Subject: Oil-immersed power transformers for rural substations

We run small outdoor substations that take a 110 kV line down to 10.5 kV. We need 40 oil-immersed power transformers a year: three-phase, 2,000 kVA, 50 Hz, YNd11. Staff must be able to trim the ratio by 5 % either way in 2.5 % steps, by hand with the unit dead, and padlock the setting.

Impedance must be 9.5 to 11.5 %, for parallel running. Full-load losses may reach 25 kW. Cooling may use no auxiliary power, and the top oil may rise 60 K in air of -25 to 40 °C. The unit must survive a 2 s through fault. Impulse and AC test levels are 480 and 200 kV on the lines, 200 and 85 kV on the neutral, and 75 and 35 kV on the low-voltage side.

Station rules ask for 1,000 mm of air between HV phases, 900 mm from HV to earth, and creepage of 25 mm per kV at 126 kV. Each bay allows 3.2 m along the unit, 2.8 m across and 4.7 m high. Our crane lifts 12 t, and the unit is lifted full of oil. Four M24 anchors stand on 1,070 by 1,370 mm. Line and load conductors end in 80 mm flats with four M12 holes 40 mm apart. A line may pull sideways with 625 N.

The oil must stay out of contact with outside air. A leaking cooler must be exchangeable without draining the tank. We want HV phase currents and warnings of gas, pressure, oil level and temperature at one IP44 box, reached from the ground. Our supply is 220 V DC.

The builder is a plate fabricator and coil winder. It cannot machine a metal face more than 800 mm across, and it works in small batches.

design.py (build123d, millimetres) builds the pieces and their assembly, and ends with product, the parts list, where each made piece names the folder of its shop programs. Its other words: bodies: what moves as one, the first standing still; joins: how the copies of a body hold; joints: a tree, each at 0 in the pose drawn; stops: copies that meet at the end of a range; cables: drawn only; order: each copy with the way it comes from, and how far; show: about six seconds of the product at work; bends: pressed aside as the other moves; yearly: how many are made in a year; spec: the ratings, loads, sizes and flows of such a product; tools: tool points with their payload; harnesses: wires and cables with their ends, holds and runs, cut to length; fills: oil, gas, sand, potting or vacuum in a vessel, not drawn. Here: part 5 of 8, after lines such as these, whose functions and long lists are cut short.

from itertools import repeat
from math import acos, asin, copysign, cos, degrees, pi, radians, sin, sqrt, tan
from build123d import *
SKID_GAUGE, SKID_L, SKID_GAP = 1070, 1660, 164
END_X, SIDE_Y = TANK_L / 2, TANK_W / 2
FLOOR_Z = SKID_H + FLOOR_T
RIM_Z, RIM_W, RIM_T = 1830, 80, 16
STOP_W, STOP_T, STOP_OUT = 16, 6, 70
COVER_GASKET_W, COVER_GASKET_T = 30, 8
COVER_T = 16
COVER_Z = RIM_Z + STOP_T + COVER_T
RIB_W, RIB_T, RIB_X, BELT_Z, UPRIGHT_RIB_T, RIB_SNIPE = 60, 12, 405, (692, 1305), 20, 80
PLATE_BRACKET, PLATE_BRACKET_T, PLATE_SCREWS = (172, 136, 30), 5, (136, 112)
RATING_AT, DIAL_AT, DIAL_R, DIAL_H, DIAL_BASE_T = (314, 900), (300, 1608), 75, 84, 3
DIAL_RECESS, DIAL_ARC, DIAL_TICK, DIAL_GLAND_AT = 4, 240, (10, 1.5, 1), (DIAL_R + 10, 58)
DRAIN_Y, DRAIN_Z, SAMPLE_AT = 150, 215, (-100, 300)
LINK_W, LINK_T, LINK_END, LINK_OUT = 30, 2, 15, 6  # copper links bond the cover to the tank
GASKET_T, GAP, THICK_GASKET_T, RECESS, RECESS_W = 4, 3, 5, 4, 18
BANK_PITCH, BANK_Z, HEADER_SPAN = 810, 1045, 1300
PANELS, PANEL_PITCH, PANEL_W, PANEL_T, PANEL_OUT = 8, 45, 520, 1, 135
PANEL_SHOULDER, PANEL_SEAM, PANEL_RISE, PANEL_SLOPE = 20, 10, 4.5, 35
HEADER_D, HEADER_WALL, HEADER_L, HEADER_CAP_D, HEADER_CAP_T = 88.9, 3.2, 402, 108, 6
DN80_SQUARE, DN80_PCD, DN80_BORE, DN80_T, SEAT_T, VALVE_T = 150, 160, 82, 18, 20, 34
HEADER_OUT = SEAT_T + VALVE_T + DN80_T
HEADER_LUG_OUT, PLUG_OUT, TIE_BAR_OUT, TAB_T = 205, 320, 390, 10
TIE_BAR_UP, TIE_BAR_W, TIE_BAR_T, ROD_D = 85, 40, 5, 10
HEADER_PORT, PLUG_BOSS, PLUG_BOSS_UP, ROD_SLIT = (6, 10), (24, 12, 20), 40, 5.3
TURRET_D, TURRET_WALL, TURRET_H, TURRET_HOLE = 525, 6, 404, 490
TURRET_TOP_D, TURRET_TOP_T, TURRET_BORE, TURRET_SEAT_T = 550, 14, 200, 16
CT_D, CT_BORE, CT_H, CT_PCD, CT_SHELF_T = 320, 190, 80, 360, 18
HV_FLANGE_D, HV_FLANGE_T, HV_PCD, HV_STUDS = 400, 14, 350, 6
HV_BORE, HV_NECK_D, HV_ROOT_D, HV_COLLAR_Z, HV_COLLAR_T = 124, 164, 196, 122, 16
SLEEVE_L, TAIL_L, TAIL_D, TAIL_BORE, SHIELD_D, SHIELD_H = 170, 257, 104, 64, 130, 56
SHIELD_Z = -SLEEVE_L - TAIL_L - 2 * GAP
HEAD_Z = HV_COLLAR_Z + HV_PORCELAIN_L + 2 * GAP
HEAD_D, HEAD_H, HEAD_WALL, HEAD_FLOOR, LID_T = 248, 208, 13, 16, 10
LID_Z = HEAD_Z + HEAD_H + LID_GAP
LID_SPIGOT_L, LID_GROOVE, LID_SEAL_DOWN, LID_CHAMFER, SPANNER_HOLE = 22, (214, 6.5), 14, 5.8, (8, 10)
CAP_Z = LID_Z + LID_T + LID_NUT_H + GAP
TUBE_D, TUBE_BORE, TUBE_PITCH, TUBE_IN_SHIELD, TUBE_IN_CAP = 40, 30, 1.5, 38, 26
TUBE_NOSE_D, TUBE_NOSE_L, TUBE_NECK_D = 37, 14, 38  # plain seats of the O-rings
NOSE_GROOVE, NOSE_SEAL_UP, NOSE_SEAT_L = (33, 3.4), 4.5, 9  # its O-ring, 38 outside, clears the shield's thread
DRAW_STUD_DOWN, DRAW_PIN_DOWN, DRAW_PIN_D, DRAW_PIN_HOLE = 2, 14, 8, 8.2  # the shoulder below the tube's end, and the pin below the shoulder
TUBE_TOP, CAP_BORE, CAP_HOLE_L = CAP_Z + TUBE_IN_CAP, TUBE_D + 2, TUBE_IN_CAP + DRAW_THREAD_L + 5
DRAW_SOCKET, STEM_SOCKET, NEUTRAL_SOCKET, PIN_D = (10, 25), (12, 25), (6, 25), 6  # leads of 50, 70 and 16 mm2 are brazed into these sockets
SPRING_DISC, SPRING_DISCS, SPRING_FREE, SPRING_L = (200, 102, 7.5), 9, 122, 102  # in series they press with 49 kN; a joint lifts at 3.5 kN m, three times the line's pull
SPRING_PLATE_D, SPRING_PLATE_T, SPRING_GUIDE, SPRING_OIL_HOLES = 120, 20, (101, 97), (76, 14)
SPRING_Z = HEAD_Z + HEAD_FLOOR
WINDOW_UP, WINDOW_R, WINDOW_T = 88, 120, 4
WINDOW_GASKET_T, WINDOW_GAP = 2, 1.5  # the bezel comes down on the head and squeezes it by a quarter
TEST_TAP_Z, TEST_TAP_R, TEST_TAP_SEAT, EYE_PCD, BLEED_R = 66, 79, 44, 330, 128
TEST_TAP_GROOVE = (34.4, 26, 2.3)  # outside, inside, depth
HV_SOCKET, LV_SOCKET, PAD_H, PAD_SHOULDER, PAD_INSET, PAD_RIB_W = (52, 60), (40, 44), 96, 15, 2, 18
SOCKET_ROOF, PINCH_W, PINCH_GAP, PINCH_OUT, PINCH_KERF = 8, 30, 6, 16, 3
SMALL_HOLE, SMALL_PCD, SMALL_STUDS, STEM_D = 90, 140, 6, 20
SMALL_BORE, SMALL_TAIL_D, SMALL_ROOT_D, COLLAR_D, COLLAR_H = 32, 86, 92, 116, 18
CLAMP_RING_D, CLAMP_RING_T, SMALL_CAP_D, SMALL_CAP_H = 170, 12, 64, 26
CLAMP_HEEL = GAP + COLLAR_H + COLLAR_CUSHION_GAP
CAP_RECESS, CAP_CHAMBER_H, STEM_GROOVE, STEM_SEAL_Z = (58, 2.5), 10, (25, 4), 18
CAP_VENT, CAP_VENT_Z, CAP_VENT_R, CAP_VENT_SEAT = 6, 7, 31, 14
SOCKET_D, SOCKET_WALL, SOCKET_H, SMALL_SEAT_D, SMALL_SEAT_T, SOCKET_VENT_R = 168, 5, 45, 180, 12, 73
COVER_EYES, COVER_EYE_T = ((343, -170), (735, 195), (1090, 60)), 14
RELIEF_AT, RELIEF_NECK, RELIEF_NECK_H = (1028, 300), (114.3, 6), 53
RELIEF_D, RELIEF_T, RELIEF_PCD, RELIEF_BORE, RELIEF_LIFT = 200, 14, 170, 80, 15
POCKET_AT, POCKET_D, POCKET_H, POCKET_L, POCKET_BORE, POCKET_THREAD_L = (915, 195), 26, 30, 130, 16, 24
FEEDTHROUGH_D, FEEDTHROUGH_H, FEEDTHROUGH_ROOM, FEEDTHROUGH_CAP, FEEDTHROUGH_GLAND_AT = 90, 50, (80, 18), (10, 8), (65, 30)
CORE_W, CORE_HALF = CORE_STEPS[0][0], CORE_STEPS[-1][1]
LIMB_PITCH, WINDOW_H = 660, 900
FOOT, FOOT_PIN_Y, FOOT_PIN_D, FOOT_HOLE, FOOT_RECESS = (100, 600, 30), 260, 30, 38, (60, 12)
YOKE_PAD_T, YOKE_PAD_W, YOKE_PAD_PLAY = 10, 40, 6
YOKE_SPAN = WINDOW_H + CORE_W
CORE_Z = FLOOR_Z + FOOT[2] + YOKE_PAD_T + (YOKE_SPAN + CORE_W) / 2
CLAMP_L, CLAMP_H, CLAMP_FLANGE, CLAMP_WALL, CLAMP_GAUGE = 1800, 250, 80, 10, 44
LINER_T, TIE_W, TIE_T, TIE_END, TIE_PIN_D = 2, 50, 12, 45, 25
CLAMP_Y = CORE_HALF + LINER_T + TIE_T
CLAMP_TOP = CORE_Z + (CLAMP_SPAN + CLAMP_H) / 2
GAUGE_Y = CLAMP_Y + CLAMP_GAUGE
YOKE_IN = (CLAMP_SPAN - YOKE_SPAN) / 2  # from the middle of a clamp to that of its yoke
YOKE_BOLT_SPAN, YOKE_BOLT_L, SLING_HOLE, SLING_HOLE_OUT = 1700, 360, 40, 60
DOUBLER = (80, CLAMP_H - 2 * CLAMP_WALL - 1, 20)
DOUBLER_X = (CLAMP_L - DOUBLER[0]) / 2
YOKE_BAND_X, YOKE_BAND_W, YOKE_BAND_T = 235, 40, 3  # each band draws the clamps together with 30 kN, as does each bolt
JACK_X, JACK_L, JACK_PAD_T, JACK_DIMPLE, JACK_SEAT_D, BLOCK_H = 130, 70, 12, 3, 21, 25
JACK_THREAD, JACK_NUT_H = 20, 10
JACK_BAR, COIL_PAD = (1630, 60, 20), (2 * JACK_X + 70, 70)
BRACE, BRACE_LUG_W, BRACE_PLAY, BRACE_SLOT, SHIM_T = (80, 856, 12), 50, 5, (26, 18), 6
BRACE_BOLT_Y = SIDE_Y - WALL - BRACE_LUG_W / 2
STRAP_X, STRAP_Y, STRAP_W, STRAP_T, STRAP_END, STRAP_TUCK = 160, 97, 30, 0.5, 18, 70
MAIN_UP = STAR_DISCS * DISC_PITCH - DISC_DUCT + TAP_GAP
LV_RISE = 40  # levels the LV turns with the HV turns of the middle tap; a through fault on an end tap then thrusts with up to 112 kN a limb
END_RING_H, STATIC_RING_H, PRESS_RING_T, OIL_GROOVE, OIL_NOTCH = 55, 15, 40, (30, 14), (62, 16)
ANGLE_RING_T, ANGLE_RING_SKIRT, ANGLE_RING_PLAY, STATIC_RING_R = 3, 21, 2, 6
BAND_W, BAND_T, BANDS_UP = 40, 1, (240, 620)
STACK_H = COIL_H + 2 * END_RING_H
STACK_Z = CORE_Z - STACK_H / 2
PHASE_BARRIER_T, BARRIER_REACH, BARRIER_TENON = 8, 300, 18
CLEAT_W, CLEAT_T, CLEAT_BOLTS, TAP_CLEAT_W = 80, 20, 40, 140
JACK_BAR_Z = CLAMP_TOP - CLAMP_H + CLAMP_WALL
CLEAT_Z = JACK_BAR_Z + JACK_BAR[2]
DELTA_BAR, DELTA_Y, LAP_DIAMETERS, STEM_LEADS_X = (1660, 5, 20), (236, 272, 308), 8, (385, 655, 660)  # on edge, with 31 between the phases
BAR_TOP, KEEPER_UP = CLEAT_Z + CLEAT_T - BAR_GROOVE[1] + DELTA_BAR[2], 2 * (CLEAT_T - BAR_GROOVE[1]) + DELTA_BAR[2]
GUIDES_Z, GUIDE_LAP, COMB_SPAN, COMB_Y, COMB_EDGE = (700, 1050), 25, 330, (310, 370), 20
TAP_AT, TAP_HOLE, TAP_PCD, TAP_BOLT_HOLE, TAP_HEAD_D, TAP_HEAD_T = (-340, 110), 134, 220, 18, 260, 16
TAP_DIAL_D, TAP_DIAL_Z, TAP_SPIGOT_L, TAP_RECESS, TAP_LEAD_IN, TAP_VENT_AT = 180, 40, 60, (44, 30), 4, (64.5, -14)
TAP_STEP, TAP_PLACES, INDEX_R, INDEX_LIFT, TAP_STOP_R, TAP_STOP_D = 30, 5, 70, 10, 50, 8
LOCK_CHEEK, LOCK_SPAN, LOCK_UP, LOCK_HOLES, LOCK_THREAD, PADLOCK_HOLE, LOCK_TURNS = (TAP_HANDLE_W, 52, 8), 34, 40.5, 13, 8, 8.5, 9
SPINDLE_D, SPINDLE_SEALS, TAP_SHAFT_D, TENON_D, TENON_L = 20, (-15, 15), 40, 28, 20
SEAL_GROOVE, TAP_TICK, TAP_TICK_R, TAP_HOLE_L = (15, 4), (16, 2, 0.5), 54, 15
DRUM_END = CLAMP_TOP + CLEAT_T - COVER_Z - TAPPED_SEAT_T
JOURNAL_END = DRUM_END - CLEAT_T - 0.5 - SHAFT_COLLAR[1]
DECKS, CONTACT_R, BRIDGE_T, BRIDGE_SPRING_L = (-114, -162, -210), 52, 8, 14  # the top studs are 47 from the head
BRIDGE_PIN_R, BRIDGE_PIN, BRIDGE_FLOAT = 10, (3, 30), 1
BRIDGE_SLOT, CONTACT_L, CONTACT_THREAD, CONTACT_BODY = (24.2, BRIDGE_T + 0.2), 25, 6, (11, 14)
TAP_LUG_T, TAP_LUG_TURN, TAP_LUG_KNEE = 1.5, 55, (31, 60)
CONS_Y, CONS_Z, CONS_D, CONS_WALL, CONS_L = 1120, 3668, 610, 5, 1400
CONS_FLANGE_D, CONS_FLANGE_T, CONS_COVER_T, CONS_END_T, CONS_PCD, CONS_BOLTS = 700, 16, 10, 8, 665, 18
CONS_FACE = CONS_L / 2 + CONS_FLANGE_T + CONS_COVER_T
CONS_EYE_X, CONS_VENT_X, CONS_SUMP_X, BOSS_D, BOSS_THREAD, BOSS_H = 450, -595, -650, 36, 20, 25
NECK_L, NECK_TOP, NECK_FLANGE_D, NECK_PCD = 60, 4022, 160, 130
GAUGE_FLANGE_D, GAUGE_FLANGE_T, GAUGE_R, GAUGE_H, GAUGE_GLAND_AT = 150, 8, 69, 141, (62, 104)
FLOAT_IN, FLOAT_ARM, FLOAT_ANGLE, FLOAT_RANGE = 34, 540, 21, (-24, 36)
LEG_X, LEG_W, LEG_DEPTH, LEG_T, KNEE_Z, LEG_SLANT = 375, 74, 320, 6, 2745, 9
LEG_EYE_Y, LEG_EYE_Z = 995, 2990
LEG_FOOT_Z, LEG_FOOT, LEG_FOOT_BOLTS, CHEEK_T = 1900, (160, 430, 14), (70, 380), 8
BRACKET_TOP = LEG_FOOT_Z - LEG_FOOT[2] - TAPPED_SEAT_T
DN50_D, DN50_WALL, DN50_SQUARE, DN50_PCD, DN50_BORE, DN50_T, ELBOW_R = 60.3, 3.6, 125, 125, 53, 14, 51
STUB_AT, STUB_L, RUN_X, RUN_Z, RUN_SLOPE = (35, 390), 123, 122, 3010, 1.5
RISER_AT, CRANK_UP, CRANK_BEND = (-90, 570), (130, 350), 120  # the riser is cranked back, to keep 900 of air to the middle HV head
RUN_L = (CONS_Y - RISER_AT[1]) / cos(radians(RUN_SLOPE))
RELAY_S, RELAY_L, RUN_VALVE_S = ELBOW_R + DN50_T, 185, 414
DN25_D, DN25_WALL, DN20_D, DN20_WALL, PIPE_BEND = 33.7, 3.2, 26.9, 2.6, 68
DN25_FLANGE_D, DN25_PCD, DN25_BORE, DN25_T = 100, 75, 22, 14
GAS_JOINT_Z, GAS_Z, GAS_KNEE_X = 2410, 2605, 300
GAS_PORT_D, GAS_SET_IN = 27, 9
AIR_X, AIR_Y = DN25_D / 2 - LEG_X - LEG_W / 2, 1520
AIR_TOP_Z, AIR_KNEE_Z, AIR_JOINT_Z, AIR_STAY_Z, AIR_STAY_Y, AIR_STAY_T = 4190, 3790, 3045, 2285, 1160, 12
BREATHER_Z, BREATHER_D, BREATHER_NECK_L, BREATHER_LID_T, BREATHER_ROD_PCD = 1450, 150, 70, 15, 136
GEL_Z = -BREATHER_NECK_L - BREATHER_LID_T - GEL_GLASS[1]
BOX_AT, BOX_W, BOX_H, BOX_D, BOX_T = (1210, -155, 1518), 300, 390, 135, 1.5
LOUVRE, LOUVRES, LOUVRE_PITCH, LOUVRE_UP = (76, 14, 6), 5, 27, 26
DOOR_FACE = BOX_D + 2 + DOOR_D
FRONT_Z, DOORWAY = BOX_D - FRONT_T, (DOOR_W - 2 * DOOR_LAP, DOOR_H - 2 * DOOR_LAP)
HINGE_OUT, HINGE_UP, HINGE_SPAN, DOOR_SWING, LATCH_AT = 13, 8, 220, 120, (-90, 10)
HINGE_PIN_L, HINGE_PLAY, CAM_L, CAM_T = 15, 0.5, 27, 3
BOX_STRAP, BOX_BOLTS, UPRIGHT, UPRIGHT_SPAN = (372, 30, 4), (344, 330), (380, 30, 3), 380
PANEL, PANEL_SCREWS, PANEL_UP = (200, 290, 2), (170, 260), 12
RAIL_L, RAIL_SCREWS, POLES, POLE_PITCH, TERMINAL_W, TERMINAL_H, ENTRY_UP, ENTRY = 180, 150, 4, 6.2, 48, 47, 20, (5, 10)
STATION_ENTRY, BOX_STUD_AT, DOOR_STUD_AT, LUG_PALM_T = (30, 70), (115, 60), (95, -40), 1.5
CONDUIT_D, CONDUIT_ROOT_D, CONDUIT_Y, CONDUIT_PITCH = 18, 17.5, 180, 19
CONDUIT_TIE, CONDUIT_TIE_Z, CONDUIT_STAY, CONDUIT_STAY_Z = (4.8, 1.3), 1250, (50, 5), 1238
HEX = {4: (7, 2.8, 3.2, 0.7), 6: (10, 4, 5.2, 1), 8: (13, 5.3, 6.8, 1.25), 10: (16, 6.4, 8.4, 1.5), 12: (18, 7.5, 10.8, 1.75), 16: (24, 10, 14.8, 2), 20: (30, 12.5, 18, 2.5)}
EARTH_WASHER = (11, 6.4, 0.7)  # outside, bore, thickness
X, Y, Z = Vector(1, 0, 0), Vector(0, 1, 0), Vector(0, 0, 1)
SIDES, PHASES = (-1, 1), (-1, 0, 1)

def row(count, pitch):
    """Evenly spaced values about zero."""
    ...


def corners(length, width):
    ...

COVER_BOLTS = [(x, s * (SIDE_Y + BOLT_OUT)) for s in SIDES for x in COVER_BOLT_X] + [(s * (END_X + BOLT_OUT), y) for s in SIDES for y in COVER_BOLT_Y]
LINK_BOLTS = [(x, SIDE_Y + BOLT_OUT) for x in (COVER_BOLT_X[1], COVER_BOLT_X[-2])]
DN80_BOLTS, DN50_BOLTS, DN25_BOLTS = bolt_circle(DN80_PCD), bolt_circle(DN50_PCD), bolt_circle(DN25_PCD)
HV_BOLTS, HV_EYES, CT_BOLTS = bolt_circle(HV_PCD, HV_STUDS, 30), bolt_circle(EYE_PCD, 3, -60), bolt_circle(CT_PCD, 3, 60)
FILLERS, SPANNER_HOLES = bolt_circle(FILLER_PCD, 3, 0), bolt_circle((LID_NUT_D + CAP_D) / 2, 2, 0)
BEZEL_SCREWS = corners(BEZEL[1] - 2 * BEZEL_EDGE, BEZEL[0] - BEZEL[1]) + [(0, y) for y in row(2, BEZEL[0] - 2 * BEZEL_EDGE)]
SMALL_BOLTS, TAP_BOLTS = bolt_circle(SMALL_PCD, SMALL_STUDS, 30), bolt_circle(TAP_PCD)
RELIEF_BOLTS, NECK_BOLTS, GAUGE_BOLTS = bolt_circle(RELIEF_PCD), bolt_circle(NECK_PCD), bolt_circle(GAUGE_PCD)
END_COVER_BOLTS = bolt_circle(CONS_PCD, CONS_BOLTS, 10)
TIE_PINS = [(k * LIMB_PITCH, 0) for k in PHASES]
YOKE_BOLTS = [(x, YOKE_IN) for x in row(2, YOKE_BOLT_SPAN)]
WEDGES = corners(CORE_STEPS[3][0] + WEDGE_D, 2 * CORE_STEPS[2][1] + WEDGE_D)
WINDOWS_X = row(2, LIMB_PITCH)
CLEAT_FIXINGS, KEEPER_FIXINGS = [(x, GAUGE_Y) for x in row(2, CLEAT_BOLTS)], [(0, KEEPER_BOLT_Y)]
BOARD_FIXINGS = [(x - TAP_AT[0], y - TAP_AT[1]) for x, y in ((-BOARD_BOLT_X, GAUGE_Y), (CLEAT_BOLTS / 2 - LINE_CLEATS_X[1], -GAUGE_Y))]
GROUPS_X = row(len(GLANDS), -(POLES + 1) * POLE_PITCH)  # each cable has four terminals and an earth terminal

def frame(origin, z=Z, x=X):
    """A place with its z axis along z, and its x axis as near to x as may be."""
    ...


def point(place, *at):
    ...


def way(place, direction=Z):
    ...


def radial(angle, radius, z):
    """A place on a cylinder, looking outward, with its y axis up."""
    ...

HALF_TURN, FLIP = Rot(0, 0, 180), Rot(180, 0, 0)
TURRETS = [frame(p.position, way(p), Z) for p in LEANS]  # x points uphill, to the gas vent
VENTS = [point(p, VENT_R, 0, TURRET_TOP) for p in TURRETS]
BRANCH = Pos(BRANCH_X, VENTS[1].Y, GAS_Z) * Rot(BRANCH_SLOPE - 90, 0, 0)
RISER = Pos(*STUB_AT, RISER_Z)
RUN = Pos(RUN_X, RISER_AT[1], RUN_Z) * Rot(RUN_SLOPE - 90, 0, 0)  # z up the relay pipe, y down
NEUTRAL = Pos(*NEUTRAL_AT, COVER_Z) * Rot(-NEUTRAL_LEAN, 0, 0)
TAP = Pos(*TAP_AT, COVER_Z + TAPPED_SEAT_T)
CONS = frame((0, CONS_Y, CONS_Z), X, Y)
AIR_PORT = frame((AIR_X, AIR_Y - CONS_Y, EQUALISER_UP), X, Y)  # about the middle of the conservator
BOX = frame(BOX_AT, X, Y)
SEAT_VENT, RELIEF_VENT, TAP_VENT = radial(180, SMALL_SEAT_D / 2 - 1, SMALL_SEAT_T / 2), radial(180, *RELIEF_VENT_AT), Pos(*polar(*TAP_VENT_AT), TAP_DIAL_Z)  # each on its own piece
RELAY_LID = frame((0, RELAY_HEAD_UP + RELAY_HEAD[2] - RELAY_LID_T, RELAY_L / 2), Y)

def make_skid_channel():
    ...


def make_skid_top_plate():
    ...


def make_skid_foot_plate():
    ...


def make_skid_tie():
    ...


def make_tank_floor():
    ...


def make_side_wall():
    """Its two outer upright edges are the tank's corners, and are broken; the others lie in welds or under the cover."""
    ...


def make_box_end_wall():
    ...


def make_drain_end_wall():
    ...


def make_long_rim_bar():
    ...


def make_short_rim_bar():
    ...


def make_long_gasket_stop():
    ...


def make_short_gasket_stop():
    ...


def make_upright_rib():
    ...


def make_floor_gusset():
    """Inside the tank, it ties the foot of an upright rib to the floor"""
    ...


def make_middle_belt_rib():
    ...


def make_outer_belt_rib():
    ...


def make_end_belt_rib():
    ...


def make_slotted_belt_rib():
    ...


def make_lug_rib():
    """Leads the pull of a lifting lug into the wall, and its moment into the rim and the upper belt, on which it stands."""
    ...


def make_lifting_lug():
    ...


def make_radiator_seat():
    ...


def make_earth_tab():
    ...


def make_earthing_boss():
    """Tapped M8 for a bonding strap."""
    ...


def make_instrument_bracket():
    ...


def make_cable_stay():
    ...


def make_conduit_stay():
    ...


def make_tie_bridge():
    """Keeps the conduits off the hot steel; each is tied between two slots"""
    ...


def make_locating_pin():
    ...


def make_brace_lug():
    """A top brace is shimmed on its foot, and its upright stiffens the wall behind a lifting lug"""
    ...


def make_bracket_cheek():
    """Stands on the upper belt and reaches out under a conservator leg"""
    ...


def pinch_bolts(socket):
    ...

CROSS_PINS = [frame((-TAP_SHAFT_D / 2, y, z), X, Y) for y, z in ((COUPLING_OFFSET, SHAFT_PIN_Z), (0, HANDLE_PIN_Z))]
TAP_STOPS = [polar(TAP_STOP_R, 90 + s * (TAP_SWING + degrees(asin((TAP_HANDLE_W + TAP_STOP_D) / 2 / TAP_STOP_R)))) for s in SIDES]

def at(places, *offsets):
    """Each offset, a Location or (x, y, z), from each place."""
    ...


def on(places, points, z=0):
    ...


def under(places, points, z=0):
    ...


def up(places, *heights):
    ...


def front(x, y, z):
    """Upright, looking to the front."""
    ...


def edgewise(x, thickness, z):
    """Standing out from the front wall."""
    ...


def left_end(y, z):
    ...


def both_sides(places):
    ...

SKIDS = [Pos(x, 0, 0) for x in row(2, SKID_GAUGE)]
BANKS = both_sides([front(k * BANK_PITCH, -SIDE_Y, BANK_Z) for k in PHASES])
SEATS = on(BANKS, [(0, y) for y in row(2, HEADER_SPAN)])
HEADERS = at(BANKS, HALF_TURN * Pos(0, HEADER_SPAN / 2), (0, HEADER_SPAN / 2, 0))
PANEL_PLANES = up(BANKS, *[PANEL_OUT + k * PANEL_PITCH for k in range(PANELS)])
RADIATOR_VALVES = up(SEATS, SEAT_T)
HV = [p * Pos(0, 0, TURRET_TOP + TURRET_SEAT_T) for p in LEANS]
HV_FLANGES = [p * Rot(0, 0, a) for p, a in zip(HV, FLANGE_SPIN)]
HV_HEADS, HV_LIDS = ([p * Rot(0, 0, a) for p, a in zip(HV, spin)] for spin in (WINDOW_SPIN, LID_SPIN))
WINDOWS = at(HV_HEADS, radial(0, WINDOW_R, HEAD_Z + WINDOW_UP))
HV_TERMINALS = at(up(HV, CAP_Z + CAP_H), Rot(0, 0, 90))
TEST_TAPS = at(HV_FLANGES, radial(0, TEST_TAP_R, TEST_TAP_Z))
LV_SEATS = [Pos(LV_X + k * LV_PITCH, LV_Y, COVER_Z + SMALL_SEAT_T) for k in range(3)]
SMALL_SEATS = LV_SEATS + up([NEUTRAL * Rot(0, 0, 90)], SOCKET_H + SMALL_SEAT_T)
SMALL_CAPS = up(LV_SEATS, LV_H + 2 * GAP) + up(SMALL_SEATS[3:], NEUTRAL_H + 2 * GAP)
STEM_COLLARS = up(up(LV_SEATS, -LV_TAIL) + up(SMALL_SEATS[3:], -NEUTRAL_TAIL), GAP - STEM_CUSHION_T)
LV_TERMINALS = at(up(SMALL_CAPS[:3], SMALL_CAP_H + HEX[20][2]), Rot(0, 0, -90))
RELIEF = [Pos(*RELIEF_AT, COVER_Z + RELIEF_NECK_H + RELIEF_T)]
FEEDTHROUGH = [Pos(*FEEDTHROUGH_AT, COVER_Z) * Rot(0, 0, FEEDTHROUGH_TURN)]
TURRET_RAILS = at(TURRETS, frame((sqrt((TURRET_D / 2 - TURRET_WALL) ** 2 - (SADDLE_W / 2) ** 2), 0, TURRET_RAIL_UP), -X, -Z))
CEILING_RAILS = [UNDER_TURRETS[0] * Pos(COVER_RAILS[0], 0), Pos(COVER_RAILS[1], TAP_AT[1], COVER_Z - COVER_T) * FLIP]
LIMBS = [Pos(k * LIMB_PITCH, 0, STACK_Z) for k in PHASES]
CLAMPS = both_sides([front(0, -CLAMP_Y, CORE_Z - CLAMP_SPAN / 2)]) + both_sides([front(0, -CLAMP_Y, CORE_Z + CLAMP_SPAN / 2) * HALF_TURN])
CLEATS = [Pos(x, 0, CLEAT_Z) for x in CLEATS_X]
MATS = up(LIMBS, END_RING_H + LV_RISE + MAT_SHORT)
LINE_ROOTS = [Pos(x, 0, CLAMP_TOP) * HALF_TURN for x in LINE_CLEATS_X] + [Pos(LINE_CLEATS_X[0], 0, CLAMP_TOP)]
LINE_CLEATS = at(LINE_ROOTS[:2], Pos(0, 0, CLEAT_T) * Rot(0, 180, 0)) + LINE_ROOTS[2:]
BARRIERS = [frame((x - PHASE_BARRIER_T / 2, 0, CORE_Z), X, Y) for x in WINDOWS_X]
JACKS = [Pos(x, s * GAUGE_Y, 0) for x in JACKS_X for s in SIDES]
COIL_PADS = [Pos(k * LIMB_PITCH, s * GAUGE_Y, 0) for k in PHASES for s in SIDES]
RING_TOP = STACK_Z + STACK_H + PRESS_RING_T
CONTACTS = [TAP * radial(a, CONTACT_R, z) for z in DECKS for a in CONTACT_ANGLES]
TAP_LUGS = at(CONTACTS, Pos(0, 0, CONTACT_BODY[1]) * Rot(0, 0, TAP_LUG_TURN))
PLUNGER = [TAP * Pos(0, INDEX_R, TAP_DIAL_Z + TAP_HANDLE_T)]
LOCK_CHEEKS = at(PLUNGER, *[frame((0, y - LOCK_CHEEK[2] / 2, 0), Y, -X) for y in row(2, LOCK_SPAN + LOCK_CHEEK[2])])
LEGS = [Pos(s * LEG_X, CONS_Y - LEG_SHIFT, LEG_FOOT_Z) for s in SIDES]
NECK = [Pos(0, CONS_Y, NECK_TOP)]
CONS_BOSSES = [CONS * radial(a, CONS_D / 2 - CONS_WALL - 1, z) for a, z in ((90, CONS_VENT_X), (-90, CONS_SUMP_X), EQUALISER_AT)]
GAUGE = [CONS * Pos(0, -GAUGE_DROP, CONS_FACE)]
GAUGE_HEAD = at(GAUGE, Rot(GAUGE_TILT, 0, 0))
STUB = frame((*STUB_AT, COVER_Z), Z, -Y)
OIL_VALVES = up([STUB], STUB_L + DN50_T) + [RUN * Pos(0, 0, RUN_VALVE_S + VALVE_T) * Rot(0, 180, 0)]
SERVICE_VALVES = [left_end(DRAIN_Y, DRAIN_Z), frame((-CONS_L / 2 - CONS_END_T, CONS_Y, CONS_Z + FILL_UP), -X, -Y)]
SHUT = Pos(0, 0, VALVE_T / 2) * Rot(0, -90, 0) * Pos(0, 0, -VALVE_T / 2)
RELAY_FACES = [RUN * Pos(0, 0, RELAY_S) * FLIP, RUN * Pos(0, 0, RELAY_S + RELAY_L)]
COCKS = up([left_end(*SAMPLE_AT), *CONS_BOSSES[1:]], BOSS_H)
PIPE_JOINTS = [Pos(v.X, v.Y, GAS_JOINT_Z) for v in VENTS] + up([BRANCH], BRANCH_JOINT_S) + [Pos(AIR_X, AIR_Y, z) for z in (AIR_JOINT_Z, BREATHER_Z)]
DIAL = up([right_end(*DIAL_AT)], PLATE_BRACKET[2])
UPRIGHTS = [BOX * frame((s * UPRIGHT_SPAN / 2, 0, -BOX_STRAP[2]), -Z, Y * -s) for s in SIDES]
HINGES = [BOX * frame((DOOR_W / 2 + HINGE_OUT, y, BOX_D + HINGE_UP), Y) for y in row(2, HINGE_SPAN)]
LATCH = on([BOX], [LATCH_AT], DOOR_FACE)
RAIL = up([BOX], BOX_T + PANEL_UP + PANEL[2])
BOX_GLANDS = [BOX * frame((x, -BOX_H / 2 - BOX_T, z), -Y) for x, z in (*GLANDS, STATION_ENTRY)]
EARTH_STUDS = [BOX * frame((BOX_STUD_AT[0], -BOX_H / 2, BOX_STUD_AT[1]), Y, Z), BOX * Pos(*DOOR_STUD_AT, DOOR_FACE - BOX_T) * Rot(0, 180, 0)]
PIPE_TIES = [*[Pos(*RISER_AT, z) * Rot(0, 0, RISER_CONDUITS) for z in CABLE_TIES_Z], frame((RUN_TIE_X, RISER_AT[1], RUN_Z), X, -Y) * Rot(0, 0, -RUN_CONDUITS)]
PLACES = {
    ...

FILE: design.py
    "Brace lug": both_sides([frame((s * SKID_GAUGE / 2, s * BRACE_LUG_W / 2 - BRACE_BOLT_Y, CLAMP_TOP - SHIM_T), -Y * s, X * s) for s in SIDES]),
    "Bracket cheek": [HALF_TURN * edgewise(-a - b, CHEEK_T, BELT_Z[1]) for a, b in corners(2 * LEG_X, LEG_FOOT[0] - 3 * CHEEK_T)],
    "Bracket plate": up(LEGS, BRACKET_TOP - LEG_FOOT_Z),
    "Leg plate": up(LEGS, -LEG_FOOT[2]),
    # Cover and turrets
    "Cover gasket": [Pos(0, 0, RIM_Z + (STOP_T - COVER_GASKET_T) / 2)],
    "Cover": [Pos(0, 0, COVER_Z - COVER_T)],
    "Cover bolt": [Pos(*spot, COVER_Z + LINK_T * (spot in LINK_BOLTS)) for spot in COVER_BOLTS],
    "Cover nut": [Pos(*spot, RIM_Z - RIM_T - LINK_T * (spot in LINK_BOLTS)) * FLIP for spot in COVER_BOLTS],
    "Earth link": on([Pos()], LINK_BOLTS, COVER_Z),
    "Cover eye": [front(s * x, y + COVER_EYE_T / 2, COVER_Z) for x, y in COVER_EYES for s in SIDES],
    "Outer turret": TURRETS[::2],
    "Middle turret": TURRETS[1:2],
    "Turret top": up(TURRETS, TURRET_H),
    "Turret seat": up(HV_FLANGES, -TURRET_SEAT_T),
    "Turret stud": on(HV_FLANGES, HV_BOLTS),
    "Turret gasket": up(HV_FLANGES, -RECESS),
    "Turret nut": on(HV_FLANGES, HV_BOLTS, HV_FLANGE_T),
    "Current transformer": up(TURRETS, TURRET_H - CT_H),
    "CT shelf": up(TURRETS, TURRET_H - CT_H - CT_SHELF_T),
    "CT bolt": under(TURRETS, CT_BOLTS, TURRET_H - CT_H - CT_SHELF_T),
    "Lead rail": TURRET_RAILS + CEILING_RAILS,
    "CT feedthrough": FEEDTHROUGH,
    "Feedthrough cap": up(FEEDTHROUGH, FEEDTHROUGH_H),
    "Feedthrough gasket": FEEDTHROUGH,
    "Neutral socket": [frame(NEUTRAL.position, way(NEUTRAL), Z)],
    "Bushing seat": up(LV_SEATS, -SMALL_SEAT_T),
    "Neutral seat": up(SMALL_SEATS[3:], -SMALL_SEAT_T),
    "Tap seat": [Pos(*TAP_AT, COVER_Z)],
    "Relief neck": [Pos(*RELIEF_AT, COVER_Z)],
    "Relief flange": up(RELIEF, -RELIEF_T),
    "Relief gasket": RELIEF,
    "Relief valve": RELIEF,
    "Relief disc": RELIEF,
    "Relief bolt": on(RELIEF, RELIEF_BOLTS, RELIEF_T),
    "Pocket vent screw": [SMALL_SEATS[3] * Pos(0, 0, -SMALL_SEAT_T) * SEAT_VENT, RELIEF[0] * RELIEF_VENT, TAP * TAP_VENT],
    "Thermometer pocket": [Pos(*POCKET_AT, COVER_Z)],
    "Thermometer bulb": [Pos(*POCKET_AT, COVER_Z + POCKET_H)],
    "Dial thermometer": DIAL,
    "Dial bezel": DIAL,
    "Dial pointer": up(DIAL, DIAL_H - DIAL_RECESS),
    "Dial screw": on(DIAL, corners(*PLATE_SCREWS), DIAL_BASE_T),
    # Radiators
    "Panel half": at(PANEL_PLANES, Rot(0, 180, 0), Pos()),
    "Header": up(HEADERS, HEADER_OUT),
    "Header cap": up(HEADERS, HEADER_OUT + HEADER_L),
    "Header flange": up(HEADERS, HEADER_OUT - DN80_T),
    "Header lug": up(HEADERS, HEADER_LUG_OUT),
    "Header tab": up(HEADERS, TIE_BAR_OUT - TAB_T),
    "Plug boss": at(HEADERS, radial(90, PLUG_BOSS_UP, PLUG_OUT)),
    "Header plug": at(HEADERS, radial(90, PLUG_BOSS_UP + PLUG_BOSS[2], PLUG_OUT)),
    "Edge rod": at(BANKS, *both_sides([Pos(PANEL_W / 2, y, PANEL_OUT - ROD_D) for y in row(3, HEADER_SPAN / 2 - PANEL_SHOULDER - ROD_D / 2)])),
    "Radiator valve": RADIATOR_VALVES,
    "Radiator valve disc": RADIATOR_VALVES,
    "Radiator gasket": up(RADIATOR_VALVES, VALVE_T - RECESS),
    "Radiator bolt": on(SEATS, DN80_BOLTS, HEADER_OUT),
    "Radiator tie bar": on(HEADERS[2:4] + HEADERS[8:10], [(0, TIE_BAR_UP)], TIE_BAR_OUT),
    "Tie bar bolt": on(HEADERS, [(0, TIE_BAR_UP)], TIE_BAR_OUT + TIE_BAR_T),
    # HV bushings
    "Bushing flange": HV_FLANGES,
    "HV porcelain": up(HV, HV_COLLAR_Z + GAP),
    "Tail porcelain": up(HV, SHIELD_Z + GAP),
    "Porcelain gasket": up(HV, *[z - (GAP + GASKET_T) / 2 for z in (-SLEEVE_L, HV_COLLAR_Z + GAP, HEAD_Z)]),
    "End gasket": up(HV, SHIELD_Z + (GAP - GASKET_T) / 2),
    "Porcelain stop ring": up(HV, HV_COLLAR_Z, HEAD_Z - GAP),
    "Tail stop ring": up(HV, -SLEEVE_L - GAP),
    "End stop ring": up(HV, SHIELD_Z),
    "Cap gasket": up(HV, CAP_Z - (GAP + GASKET_T) / 2),
    "End shield": up(HV, SHIELD_Z),
    "Central tube": up(HV, SHIELD_Z - TUBE_IN_SHIELD),
    "Nose seal": up(HV, SHIELD_Z - TUBE_IN_SHIELD + NOSE_SEAL_UP),
    "Condenser core": HV,
    "Draw stud": up(HV, TUBE_TOP - DRAW_STUD_DOWN),
    "Draw pin": at(HV, radial(0, -TUBE_D / 2, TUBE_TOP - DRAW_STUD_DOWN - DRAW_PIN_DOWN)),
    "Bushing head": up(HV_HEADS, HEAD_Z),
    "Window gasket": up(WINDOWS, -WINDOW_T - (WINDOW_GAP + WINDOW_GASKET_T) / 2),
    "Oil window": up(WINDOWS, -WINDOW_T),
    "Window bezel": WINDOWS,
    "Bezel screw": on(WINDOWS, BEZEL_SCREWS, WINDOW_T),
    "Head spring": up(HV, SPRING_Z),
    "Spring plate": up(HV, SPRING_Z + SPRING_L),
    "Tube nut": up(HV, SPRING_Z + SPRING_L + SPRING_PLATE_T),
    "Lid seal": up(HV, LID_Z - LID_SEAL_DOWN),
    "Head lid": up(HV_LIDS, LID_Z),
    "Filler plug": on(HV_LIDS, FILLERS, LID_Z + LID_T),
    "Neck seal": up(HV, LID_Z + LID_T - 1.6),
    "Lid nut": up(HV, LID_Z + LID_T),
    "Terminal cap": up(HV, CAP_Z),
    "HV terminal": HV_TERMINALS,
    "Test tap": TEST_TAPS,
    "Test tap seal": up(TEST_TAPS, TEST_TAP_GROOVE[2] / 2),
    "Eye bolt": at(HV_FLANGES, *[frame((x, y, HV_FLANGE_T), Z, Vector(x, y)) for x, y in HV_EYES]),
    "Bleed screw": on(HV_FLANGES, [(BLEED_R, 0)], HV_FLANGE_T),
    # LV and neutral bushings
    "LV porcelain": up(LV_SEATS, GAP),
    "Neutral porcelain": up(SMALL_SEATS[3:], GAP),
    "LV stem": up(LV_SEATS, GAP),
    "Neutral stem": up(SMALL_SEATS[3:], GAP),
    "Stem collar": STEM_COLLARS,
    "Stem cushion": STEM_COLLARS,
    "Stem gasket": up(SMALL_CAPS, -(GAP + GASKET_T) / 2),
    "Stem cap": SMALL_CAPS,
    "Stem seal": up(SMALL_CAPS, STEM_SEAL_Z),
    "Vent screw": at(SMALL_CAPS, radial(90, CAP_VENT_R, CAP_VENT_Z)),
    "Stem nut": up(SMALL_CAPS, SMALL_CAP_H) + up(SMALL_CAPS[3:], SMALL_CAP_H + HEX[20][2], SMALL_CAP_H + 2 * HEX[20][2]),
    "LV terminal": LV_TERMINALS,
    "Pinch bolt": at(HV_TERMINALS, *pinch_bolts(HV_SOCKET)) + at(LV_TERMINALS, *pinch_bolts(LV_SOCKET)),
    "Collar gasket": up(SMALL_SEATS, (GAP - GASKET_T) / 2),

    "Collar cushion": up(SMALL_SEATS, GAP + COLLAR_H),
    "Collar clamp": at(SMALL_SEATS, Pos(), HALF_TURN),
    "Collar stud": on(SMALL_SEATS, SMALL_BOLTS),
    "Collar nut": on(SMALL_SEATS, SMALL_BOLTS, CLAMP_HEEL + CLAMP_RING_T),
    # Core and clamping frame
    "Core foot": up(SKIDS, FLOOR_Z),
    "Yoke pad": [p * frame((s * YOKE_PAD_W / 2, 0, z), X * -s, Y) for s, z in zip(SIDES, (FLOOR_Z + FOOT[2], CLAMP_TOP)) for p in SKIDS],
    "Yoke": [front(0, 0, CORE_Z - YOKE_SPAN / 2), front(0, 0, CORE_Z + YOKE_SPAN / 2) * HALF_TURN],
    "Outer limb": both_sides([front(-LIMB_PITCH, 0, CORE_Z) * HALF_TURN]),
    "Middle limb": [front(0, 0, CORE_Z)],
    "Tie plate liner": at(up(LIMBS, STACK_H / 2), *both_sides([front(0, -CORE_HALF, 0)])),
    "Tie plate": at(up(LIMBS, STACK_H / 2), *both_sides([front(0, -CORE_HALF - LINER_T, 0)])),
    "Yoke clamp": CLAMPS,
    "Clamp doubler": at(CLAMPS, (DOUBLER_X, 0, CLAMP_WALL), Pos(-DOUBLER_X, 0, CLAMP_WALL + DOUBLER[2]) * Rot(0, 180, 0)),
    "Clamp packing": on(CLAMPS, [(x, YOKE_IN) for x in WINDOWS_X], -LINER_T - TIE_T),
    "Tie plate pin": on(CLAMPS, TIE_PINS, 1 - TIE_T),
    "Yoke bolt": on(CLAMPS[::2], YOKE_BOLTS, CLAMP_WALL + DOUBLER[2]),
    "Yoke nut": on(CLAMPS[1::2], YOKE_BOLTS, CLAMP_WALL + DOUBLER[2]),
    "Yoke band": at(CLAMPS[::2], *[frame((s * YOKE_BAND_X, 0, -CLAMP_Y), -X, Z) for s in SIDES]),
    "Foot bolt": on(SKIDS, [(0, s * GAUGE_Y) for s in SIDES], FLOOR_Z + FOOT[2] + CLAMP_WALL),
    "Top brace": up(SKIDS, CLAMP_TOP),
    "Brace shim": on(SKIDS, [(0, s * BRACE_BOLT_Y) for s in SIDES], CLAMP_TOP - SHIM_T),
    "Brace bolt": [p for y in (GAUGE_Y, BRACE_BOLT_Y) for p in on(SKIDS, [(0, -y), (0, y)], CLAMP_TOP + BRACE[2])],
    "Brace nut": under(SKIDS, [(0, s * GAUGE_Y) for s in SIDES], CLAMP_TOP - CLAMP_WALL),
    "Coil block": up(COIL_PADS, STACK_Z - PRESS_RING_T - BLOCK_H),
    "Jack pad": up(COIL_PADS, RING_TOP),
    "Jack bar": both_sides([HALF_TURN * Pos(0, CLAMP_Y + CLAMP_WALL + JACK_BAR[1] / 2, JACK_BAR_Z)]),
    "Jack screw": up(JACKS, RING_TOP + JACK_PAD_T - JACK_DIMPLE + JACK_L),
    "Jack nut": up(JACKS, CLEAT_Z),
    "Core earth strap": [Pos(STRAP_X, 0, CLAMP_TOP)],
    "Strap bolt": [Pos(STRAP_X, GAUGE_Y, CLAMP_TOP + STRAP_T)],
    # Coils and lead supports
    "Core cylinder": LIMBS,
    "Core wedge": on(LIMBS, WEDGES, -PRESS_RING_T),
    "Core duct mat": MATS,
    "Inner LV winding": up(LIMBS, END_RING_H + LV_RISE),
    "LV duct mat": MATS,
    "Outer LV winding": up(LIMBS, END_RING_H + LV_RISE),
    "Inner gap mat": MATS,
    "Barrier cylinder": LIMBS,
    "Outer gap mat": MATS,
    "Winding cylinder": LIMBS,
    "HV star winding": up(LIMBS, END_RING_H),
    "HV winding": up(LIMBS, END_RING_H + MAIN_UP),
    "Coil wrap": LIMBS,
    "Wrap band": up(LIMBS, *BANDS_UP),
    "LV end ring": up(LIMBS, 0, STACK_H - END_RING_H),
    "LV packing ring": up(LIMBS, END_RING_H),
    "Star end ring": LIMBS,
    "HV end ring": up(LIMBS, STACK_H - END_RING_H + STATIC_RING_H + ANGLE_RING_T),
    "Static ring": up(LIMBS, STACK_H - END_RING_H),
    "Angle ring": up(LIMBS, STACK_H - END_RING_H + STATIC_RING_H),
    "Pressure ring": at(LIMBS, FLIP, (0, 0, STACK_H)),
    "Phase barrier": BARRIERS[:1],
    "Lead barrier": BARRIERS[1:],
    "Lead guide": [Pos(WINDOWS_X[0], 0, z - CLEAT_T / 2) for z in GUIDES_Z],
    "Lead comb": [frame((WINDOWS_X[0] + x - PHASE_BARRIER_T / 2, 0, GUIDES_Z[0]), X, Y) for x in row(2, COMB_SPAN)],
    "Line cleat": LINE_CLEATS,
    "Tap lead cleat": CLEATS[:1],
    "Bar cleat": CLEATS[1:],
    "Cleat bolt": on(CLEATS[:2] + LINE_ROOTS, CLEAT_FIXINGS, CLEAT_T),
    "Delta bar": [Pos(0, y, BAR_TOP - DELTA_BAR[2] / 2) for y in DELTA_Y],
    "Bar keeper": at(CLEATS[2:], Pos(0, 0, KEEPER_UP) * Rot(0, 180, 0)),
    "End cleat bolt": on(CLEATS[2:], CLEAT_FIXINGS, KEEPER_UP),
    "Keeper bolt": on(CLEATS[2:], KEEPER_FIXINGS, KEEPER_UP),
    "Keeper nut": under(CLEATS[2:], KEEPER_FIXINGS),
    # Tap changer
    "Tap head": [TAP],
    "Tap gasket": up([TAP], -GAP),
    "Tap bolt": on([TAP], TAP_BOLTS, TAP_HEAD_T),
    "Tap spindle": [TAP],
    "Spindle seal": up([TAP], *SPINDLE_SEALS),
    "Tap shaft": [TAP],
    "Shaft collar": up([TAP], JOURNAL_END),
    "Cross pin": at([TAP], *CROSS_PINS),
    "Contact bridge": up([TAP], *[z - BRIDGE_T / 2 for z in DECKS]),
    "Bridge spring": [TAP * radial(90, -BRIDGE_SPRING_L, z) for z in DECKS],
    "Bridge pin": [TAP * frame((-BRIDGE_PIN[1] / 2, BRIDGE_PIN_R, z), X, Y) for z in DECKS],
    "Tap drum": [TAP],
    "Drum board": up([TAP], DRUM_END - CLEAT_T),
    "Board bolt": on([TAP], BOARD_FIXINGS, DRUM_END),
    "Tap contact": CONTACTS,
    "Contact nut": up(TAP_LUGS, TAP_LUG_T),
    "Tap handle": up([TAP * HALF_TURN], TAP_DIAL_Z),
    "Tap stop pin": on([TAP], TAP_STOPS, TAP_DIAL_Z - TAP_HOLE_L),
    "Plunger body": PLUNGER,
    "Plunger pin": PLUNGER,
    "Lock cheek": LOCK_CHEEKS,
    "Lock bolt": on(LOCK_CHEEKS[1:], [(-LOCK_HOLES / 2, LOCK_UP)], LOCK_CHEEK[2]),
    # Conservator
    "Conservator shell": [CONS],
    "Conservator end": up([CONS], -CONS_L / 2 - CONS_END_T),
    "Conservator flange": up([CONS], CONS_L / 2),
    "Conservator gasket": up([CONS], CONS_FACE - CONS_COVER_T - GAP),
    "Conservator cover": up([CONS], CONS_FACE - CONS_COVER_T),
    "Chart plate": up([CONS], CONS_FACE),
    "Conservator bolt": on([CONS], END_COVER_BOLTS, CONS_FACE) + on(NECK, NECK_BOLTS, 2 * DN25_T),
    "Conservator eye": [front(s * CONS_EYE_X, CONS_Y + 5, CONS_Z + CONS_D / 2) for s in SIDES] + [front(s * (LEG_X + LEG_W / 2), LEG_EYE_Y, LEG_EYE_Z) * Rot(0, 0, -90 * s) for s in SIDES],
    "Threaded boss": CONS_BOSSES + [left_end(*SAMPLE_AT)],
    "Vent plug": up(CONS_BOSSES[:1], BOSS_H),
    "Air neck": up(NECK, -NECK_L),
    "Neck flange": NECK,
    "Neck lid": up(NECK, DN25_T),
    "Air cell": [CONS],
    "Gauge gasket": GAUGE,
    "Level gauge": GAUGE,
    "Gauge bezel": GAUGE_HEAD,
    "Gauge pointer": up(GAUGE_HEAD, GAUGE_H - DIAL_RECESS),
    "Level float": at(GAUGE, Pos(0, 0, -FLOAT_IN) * Rot(180 + FLOAT_ANGLE, 0, 0)),
    "Gauge stud": on(GAUGE, GAUGE_BOLTS),
    "Gauge nut": on(GAUGE, GAUGE_BOLTS, GAUGE_FLANGE_T),
    "Leg web": [frame((s * (LEG_X + (LEG_W - LEG_T) / 2) - LEG_T / 2, CONS_Y, KNEE_Z), X, Y) for s in SIDES],
    "Leg flange": [Pos(x, CONS_Y + y, KNEE_Z) for x, y in corners(2 * LEG_X, LEG_DEPTH - LEG_T)],
    "Leg bolt": on(LEGS, corners(*LEG_FOOT_BOLTS)),
    # Oil pipe, relay and valves
    "Oil stub": [STUB],
    "Oil flange": up(OIL_VALVES, -DN50_T) + up(OIL_VALVES, VALVE_T) + RELAY_FACES,
    "Blank flange": up(SERVICE_VALVES, VALVE_T),
    "Oil valve": OIL_VALVES,
    "Oil valve disc": OIL_VALVES,
    "Service valve": SERVICE_VALVES,
    "Service valve disc": at(SERVICE_VALVES, SHUT),
    "Oil gasket": up(OIL_VALVES, RECESS - THICK_GASKET_T, VALVE_T - RECESS) + up(RELAY_FACES, -RECESS) + up(SERVICE_VALVES, VALVE_T - RECESS),
    "Valve bolt": under(OIL_VALVES, DN50_BOLTS, -DN50_T) + on(OIL_VALVES + SERVICE_VALVES, DN50_BOLTS, VALVE_T + DN50_T),
    "Riser": [RISER],
    "Elbow": [Pos(*RISER_AT, RUN_Z - ELBOW_R), RUN * frame((-ELBOW_R, 0, 0), X, Z)],
    "Relay pipe": [RUN * frame((-ELBOW_R, 0, 0), -X, Z)],
    "Gas relay": [RUN * Pos(0, 0, RELAY_S) * HALF_TURN],
    "Relay lid": [RUN * Pos(0, 0, RELAY_S) * HALF_TURN * RELAY_LID],
    "Relay floats": [RUN * Pos(0, 0, RELAY_S + RELAY_L / 2) * HALF_TURN],
    "Relay bolt": on(RELAY_FACES, DN50_BOLTS, DN50_T),
    "Spool pipe": up(RELAY_FACES[1:], DN50_T),
    "Outlet pipe": [RUN * frame((0, 0, RUN_L), -Z, Y)],
    "Down pipe": [frame(point(RUN, 0, 0, RUN_L), Z, Y)],
    "Cock": COCKS,
    "Cock ball": COCKS,
    # Gas and air pipes
    "Outer vent stub": [frame(VENTS[k], Z, way(TURRETS[k])) for k in (0, 2)],
    "Middle vent stub": [frame(VENTS[1], Z, way(TURRETS[1]))],
    "Pipe flange": under(PIPE_JOINTS, [(0, 0)], DN25_T) + up(PIPE_JOINTS[:-1], -DN25_T),
    "Pipe gasket": up(PIPE_JOINTS, -GASKET_T / 2),
    "Pipe bolt": on(PIPE_JOINTS[:-1], DN25_BOLTS, DN25_T),
    "Pipe nut": under(PIPE_JOINTS[:-1], DN25_BOLTS, -DN25_T),
    "Gas main": [Pos(0, VENTS[1].Y, GAS_Z)],
    "Gas drop": up(PIPE_JOINTS[1:2], DN25_T),
    "Gas branch": up([BRANCH], GAS_SET_IN),
    "Gas bend": [BRANCH],
    "Upper air pipe": [Pos(0, CONS_Y, CONS_Z)],
    "Equaliser boss": up([Pos(0, CONS_Y, CONS_Z) * AIR_PORT], GAS_SET_IN),
    "Lower air pipe": up(PIPE_JOINTS[-1:], DN25_T),
    "Air pipe stay": [frame((AIR_X - DN25_D / 2 - AIR_STAY_T, (AIR_Y + AIR_STAY_Y) / 2, AIR_STAY_Z), X, Y)],
    "Stay bolt": [frame((AIR_X - DN25_D / 2 - AIR_STAY_T, AIR_STAY_Y, AIR_STAY_Z), -X, Y)],
    "Stay nut": [frame((AIR_X - DN25_D / 2 + LEG_T, AIR_STAY_Y, AIR_STAY_Z), X, Y)],
    "Breather": PIPE_JOINTS[-1:],
    "Breather bolt": on(PIPE_JOINTS[-1:], DN25_BOLTS, DN25_T),
    "Gel glass": up(PIPE_JOINTS[-1:], GEL_Z),
    "Oil cup": up(PIPE_JOINTS[-1:], GEL_Z - BREATHER_LID_T),
    # Terminal box
    "Upright foot": [p * frame((x, 5, (BOX_AT[0] - END_X - BOX_STRAP[2] + UPRIGHT[1]) / 2), -Y, Z) for p in UPRIGHTS for x in row(2, BOX_BOLTS[1])],
    "Box upright": UPRIGHTS,
    "Box strap": on([BOX], [(0, y) for y in row(2, BOX_BOLTS[1])], -BOX_STRAP[2]),
    "Box bolt": on([BOX], corners(*BOX_BOLTS)),
    "Box nut": under([BOX], corners(*BOX_BOLTS), -BOX_STRAP[2] - UPRIGHT[2]),
    "Box body": [BOX],
    "Louvre screen": [BOX * frame((s * (BOX_W / 2 - BOX_T), LOUVRE_UP, BOX_D / 2), X * -s, Z) for s in SIDES],
    "Box front": up([BOX], FRONT_Z),
    "Rain lip": up([BOX], BOX_D),
    "Box floor": [BOX * frame((0, -BOX_H / 2, BOX_D / 2), -Y)],
    "Box roof": [BOX * frame((BOX_W / 2, BOX_H / 2, 0), -X, Z)],
    "Roof gable": [BOX * frame((x + BOX_T / 2, BOX_H / 2, 0), -X, Z) for x in row(2, BOX_W + BOX_T)],
    "Box door": up([BOX], DOOR_FACE),
    "Door seal": under([BOX], [(0, 0)], DOOR_FACE - BOX_T),
    "Fixed knuckle": HINGES[:1],
    "Door knuckle": HINGES[:1],
    "Upper fixed knuckle": up(HINGES[1:], HINGE_PLAY),
    "Upper door knuckle": HINGES[1:],
    "Latch housing": LATCH,
    "Latch handle": LATCH,
    "Latch nut": under(LATCH, [(0, 0)], -BOX_T),
    "Latch cam": on([BOX], [LATCH_AT], FRONT_Z - CAM_T),
    "Cam screw": under([BOX], [LATCH_AT], FRONT_Z - CAM_T),
    "Panel standoff": on([BOX], corners(*PANEL_SCREWS), BOX_T),
    "Mounting plate": up(RAIL, -PANEL[2]),
    "Plate screw": on(RAIL, corners(*PANEL_SCREWS)),
    "Terminal rail": RAIL,
    "Rail screw": on(RAIL, [(x, 0) for x in row(2, RAIL_SCREWS)], 1),
    "CT terminal block": on(RAIL, [(GROUPS_X[0] - POLE_PITCH / 2, 0)]),
    "Terminal block": on(RAIL, [(x - POLE_PITCH / 2, 0) for x in GROUPS_X[1:]]),
    "Earth terminal": on(RAIL, [(x + POLES * POLE_PITCH / 2, 0) for x in GROUPS_X]),
    "End clamp": on(RAIL, [(x, 0) for x in row(2, (len(GROUPS_X) * (POLES + 1) + 1) * POLE_PITCH)]),
    "Cable gland": BOX_GLANDS[:-1],
    "Blanking plug": BOX_GLANDS[-1:],
    "Gland nut": under(BOX_GLANDS, [(0, 0)], -BOX_T),
    "Earth stud": EARTH_STUDS,
    "Earth washer": EARTH_STUDS,
    "Earth nut": [stud * Pos(0, 0, EARTH_WASHER[2] + lugs * LUG_PALM_T) for stud, lugs in zip(EARTH_STUDS, (2, 1))],
    "Cable tie": PIPE_TIES,
    "Conduit tie": [Pos(END_X + RIB_W / 2, CONDUIT_Y, CONDUIT_TIE_Z)],
}


def copies(name, piece):
    return [place * piece for place in PLACES[name]]


# Standard fasteners, as thread and length
BOLTS = {
    "Cover bolt": (12, 55), "Relief bolt": (12, 30), "Tie bar bolt": (10, 16), "Pinch bolt": (8, PINCH_W), "Foot bolt": (16, 35),
    "Brace bolt": (16, 40), "Jack screw": (JACK_THREAD, JACK_L), "Strap bolt": (10, 16), "Cleat bolt": (10, 35), "End cleat bolt": (10, 55), "Board bolt": (10, 35),
    "Conservator bolt": (10, 30), "Breather bolt": (10, 30), "Leg bolt": (16, 35), "Valve bolt": (12, 30), "Relay bolt": (12, 30), "Pipe bolt": (10, 40),
    "Radiator bolt": (16, 40), "Stay bolt": (10, 30), "Box bolt": (8, 20), "CT bolt": (10, 110), "Lock bolt": (LOCK_THREAD, 20), "Yoke bolt": (20, YOKE_BOLT_L),
}
KEEPER_BOLT, TAP_BOLT = (10, 55), (10, 35)
PLUGS = {"Header plug": (12, 20), "Bleed screw": (12, 12), "Filler plug": (12, 10), "Vent plug": (20, 20), "Vent screw": (CAP_VENT, 10), "Pocket vent screw": (CAP_VENT, 10)}
NUTS = {
    "Cover nut": 12, "Stem nut": STEM_D, "Collar nut": 10, "Yoke nut": 20, "Brace nut": 16,
    "Pipe nut": 10, "Stay nut": 10, "Gauge nut": 8, "Box nut": 8,
}
O_RINGS = {
    "Spindle seal": (SEAL_GROOVE[0], 3), "Lid seal": (LID_GROOVE[0], 5), "Neck seal": (TUBE_NECK_D, 4), "Nose seal": (NOSE_GROOVE[0], 2.5),
    "Test tap seal": (TEST_TAP_GROOVE[1], 3), "Stem seal": (STEM_D - 1, 3),
}
PAN_SCREWS = {"Dial screw": (5, 10), "Bezel screw": (4, 8), "Cam screw": (5, 10), "Plate screw": (5, 10), "Rail screw": (4, 8)}
GROOVED_PINS = {"Cross pin": (PIN_D, TAP_SHAFT_D), "Draw pin": (DRAW_PIN_D, TUBE_D), "Tap stop pin": (TAP_STOP_D, 30), "Bridge pin": BRIDGE_PIN}
WELD_STUDS = {"Turret stud": (16, 45), "Collar stud": (10, 45), "Gauge stud": (8, 20), "Earth stud": (6, 12)}
LOCK_NUTS = {"Contact nut": CONTACT_THREAD, "Earth nut": 6}
# Fasteners under the oil are locked with a centre punch once they are tight
UNDER_OIL = ("Foot bolt", "Brace bolt", "Brace nut", "Jack screw", "Jack nut", "Strap bolt", "Cleat bolt", "End cleat bolt", "Board bolt", "Yoke bolt", "Yoke nut", "CT bolt")

if __name__ == "__main__":
    assembly = Compound(children=[
        *copies("Skid channel", make_skid_channel()),  # Skid channel
        *copies("Skid top plate", make_skid_top_plate()),  # Skid top plate
        *copies("Skid foot plate", make_skid_foot_plate()),  # Skid foot plate
        *copies("Skid tie", make_skid_tie()),  # Skid tie
        *copies("Tank floor", make_tank_floor()),  # Tank floor
        *copies("Side wall", make_side_wall()),  # Side wall
        *copies("Box end wall", make_box_end_wall()),  # Box end wall
        *copies("Drain end wall", make_drain_end_wall()),  # Drain end wall
        *copies("Long rim bar", make_long_rim_bar()),  # Long rim bar
        *copies("Short rim bar", make_short_rim_bar()),  # Short rim bar
        *copies("Long gasket stop", make_long_gasket_stop()),  # Long gasket stop
        *copies("Short gasket stop", make_short_gasket_stop()),  # Short gasket stop
        *copies("Upright rib", make_upright_rib()),  # Upright rib
        *copies("Floor gusset", make_floor_gusset()),  # Floor gusset
        *copies("Middle belt rib", make_middle_belt_rib()),  # Middle belt rib
        *copies("Outer belt rib", make_outer_belt_rib()),  # Outer belt rib
        *copies("End belt rib", make_end_belt_rib()),  # End belt rib
        *copies("Slotted belt rib", make_slotted_belt_rib()),  # Slotted belt rib
        *copies("Lug rib", make_lug_rib()),  # Lug rib
        *copies("Lifting lug", make_lifting_lug()),  # Lifting lug
        *copies("Radiator seat", make_radiator_seat()),  # Radiator seat
        *copies("Earth tab", make_earth_tab()),  # Earth tab
        *copies("Instrument bracket", make_instrument_bracket()),  # Instrument bracket
        *copies("Cable stay", make_cable_stay()),  # Cable stay
        *copies("Conduit stay", make_conduit_stay()),  # Conduit stay
        *copies("Tie bridge", make_tie_bridge()),  # Tie bridge
        *copies("Earthing boss", make_earthing_boss()),  # Earthing boss
        *copies("Locating pin", make_locating_pin()),  # Locating pin
        *copies("Brace lug", make_brace_lug()),  # Brace lug

        *copies("Bracket cheek", make_bracket_cheek()),  # Bracket cheek
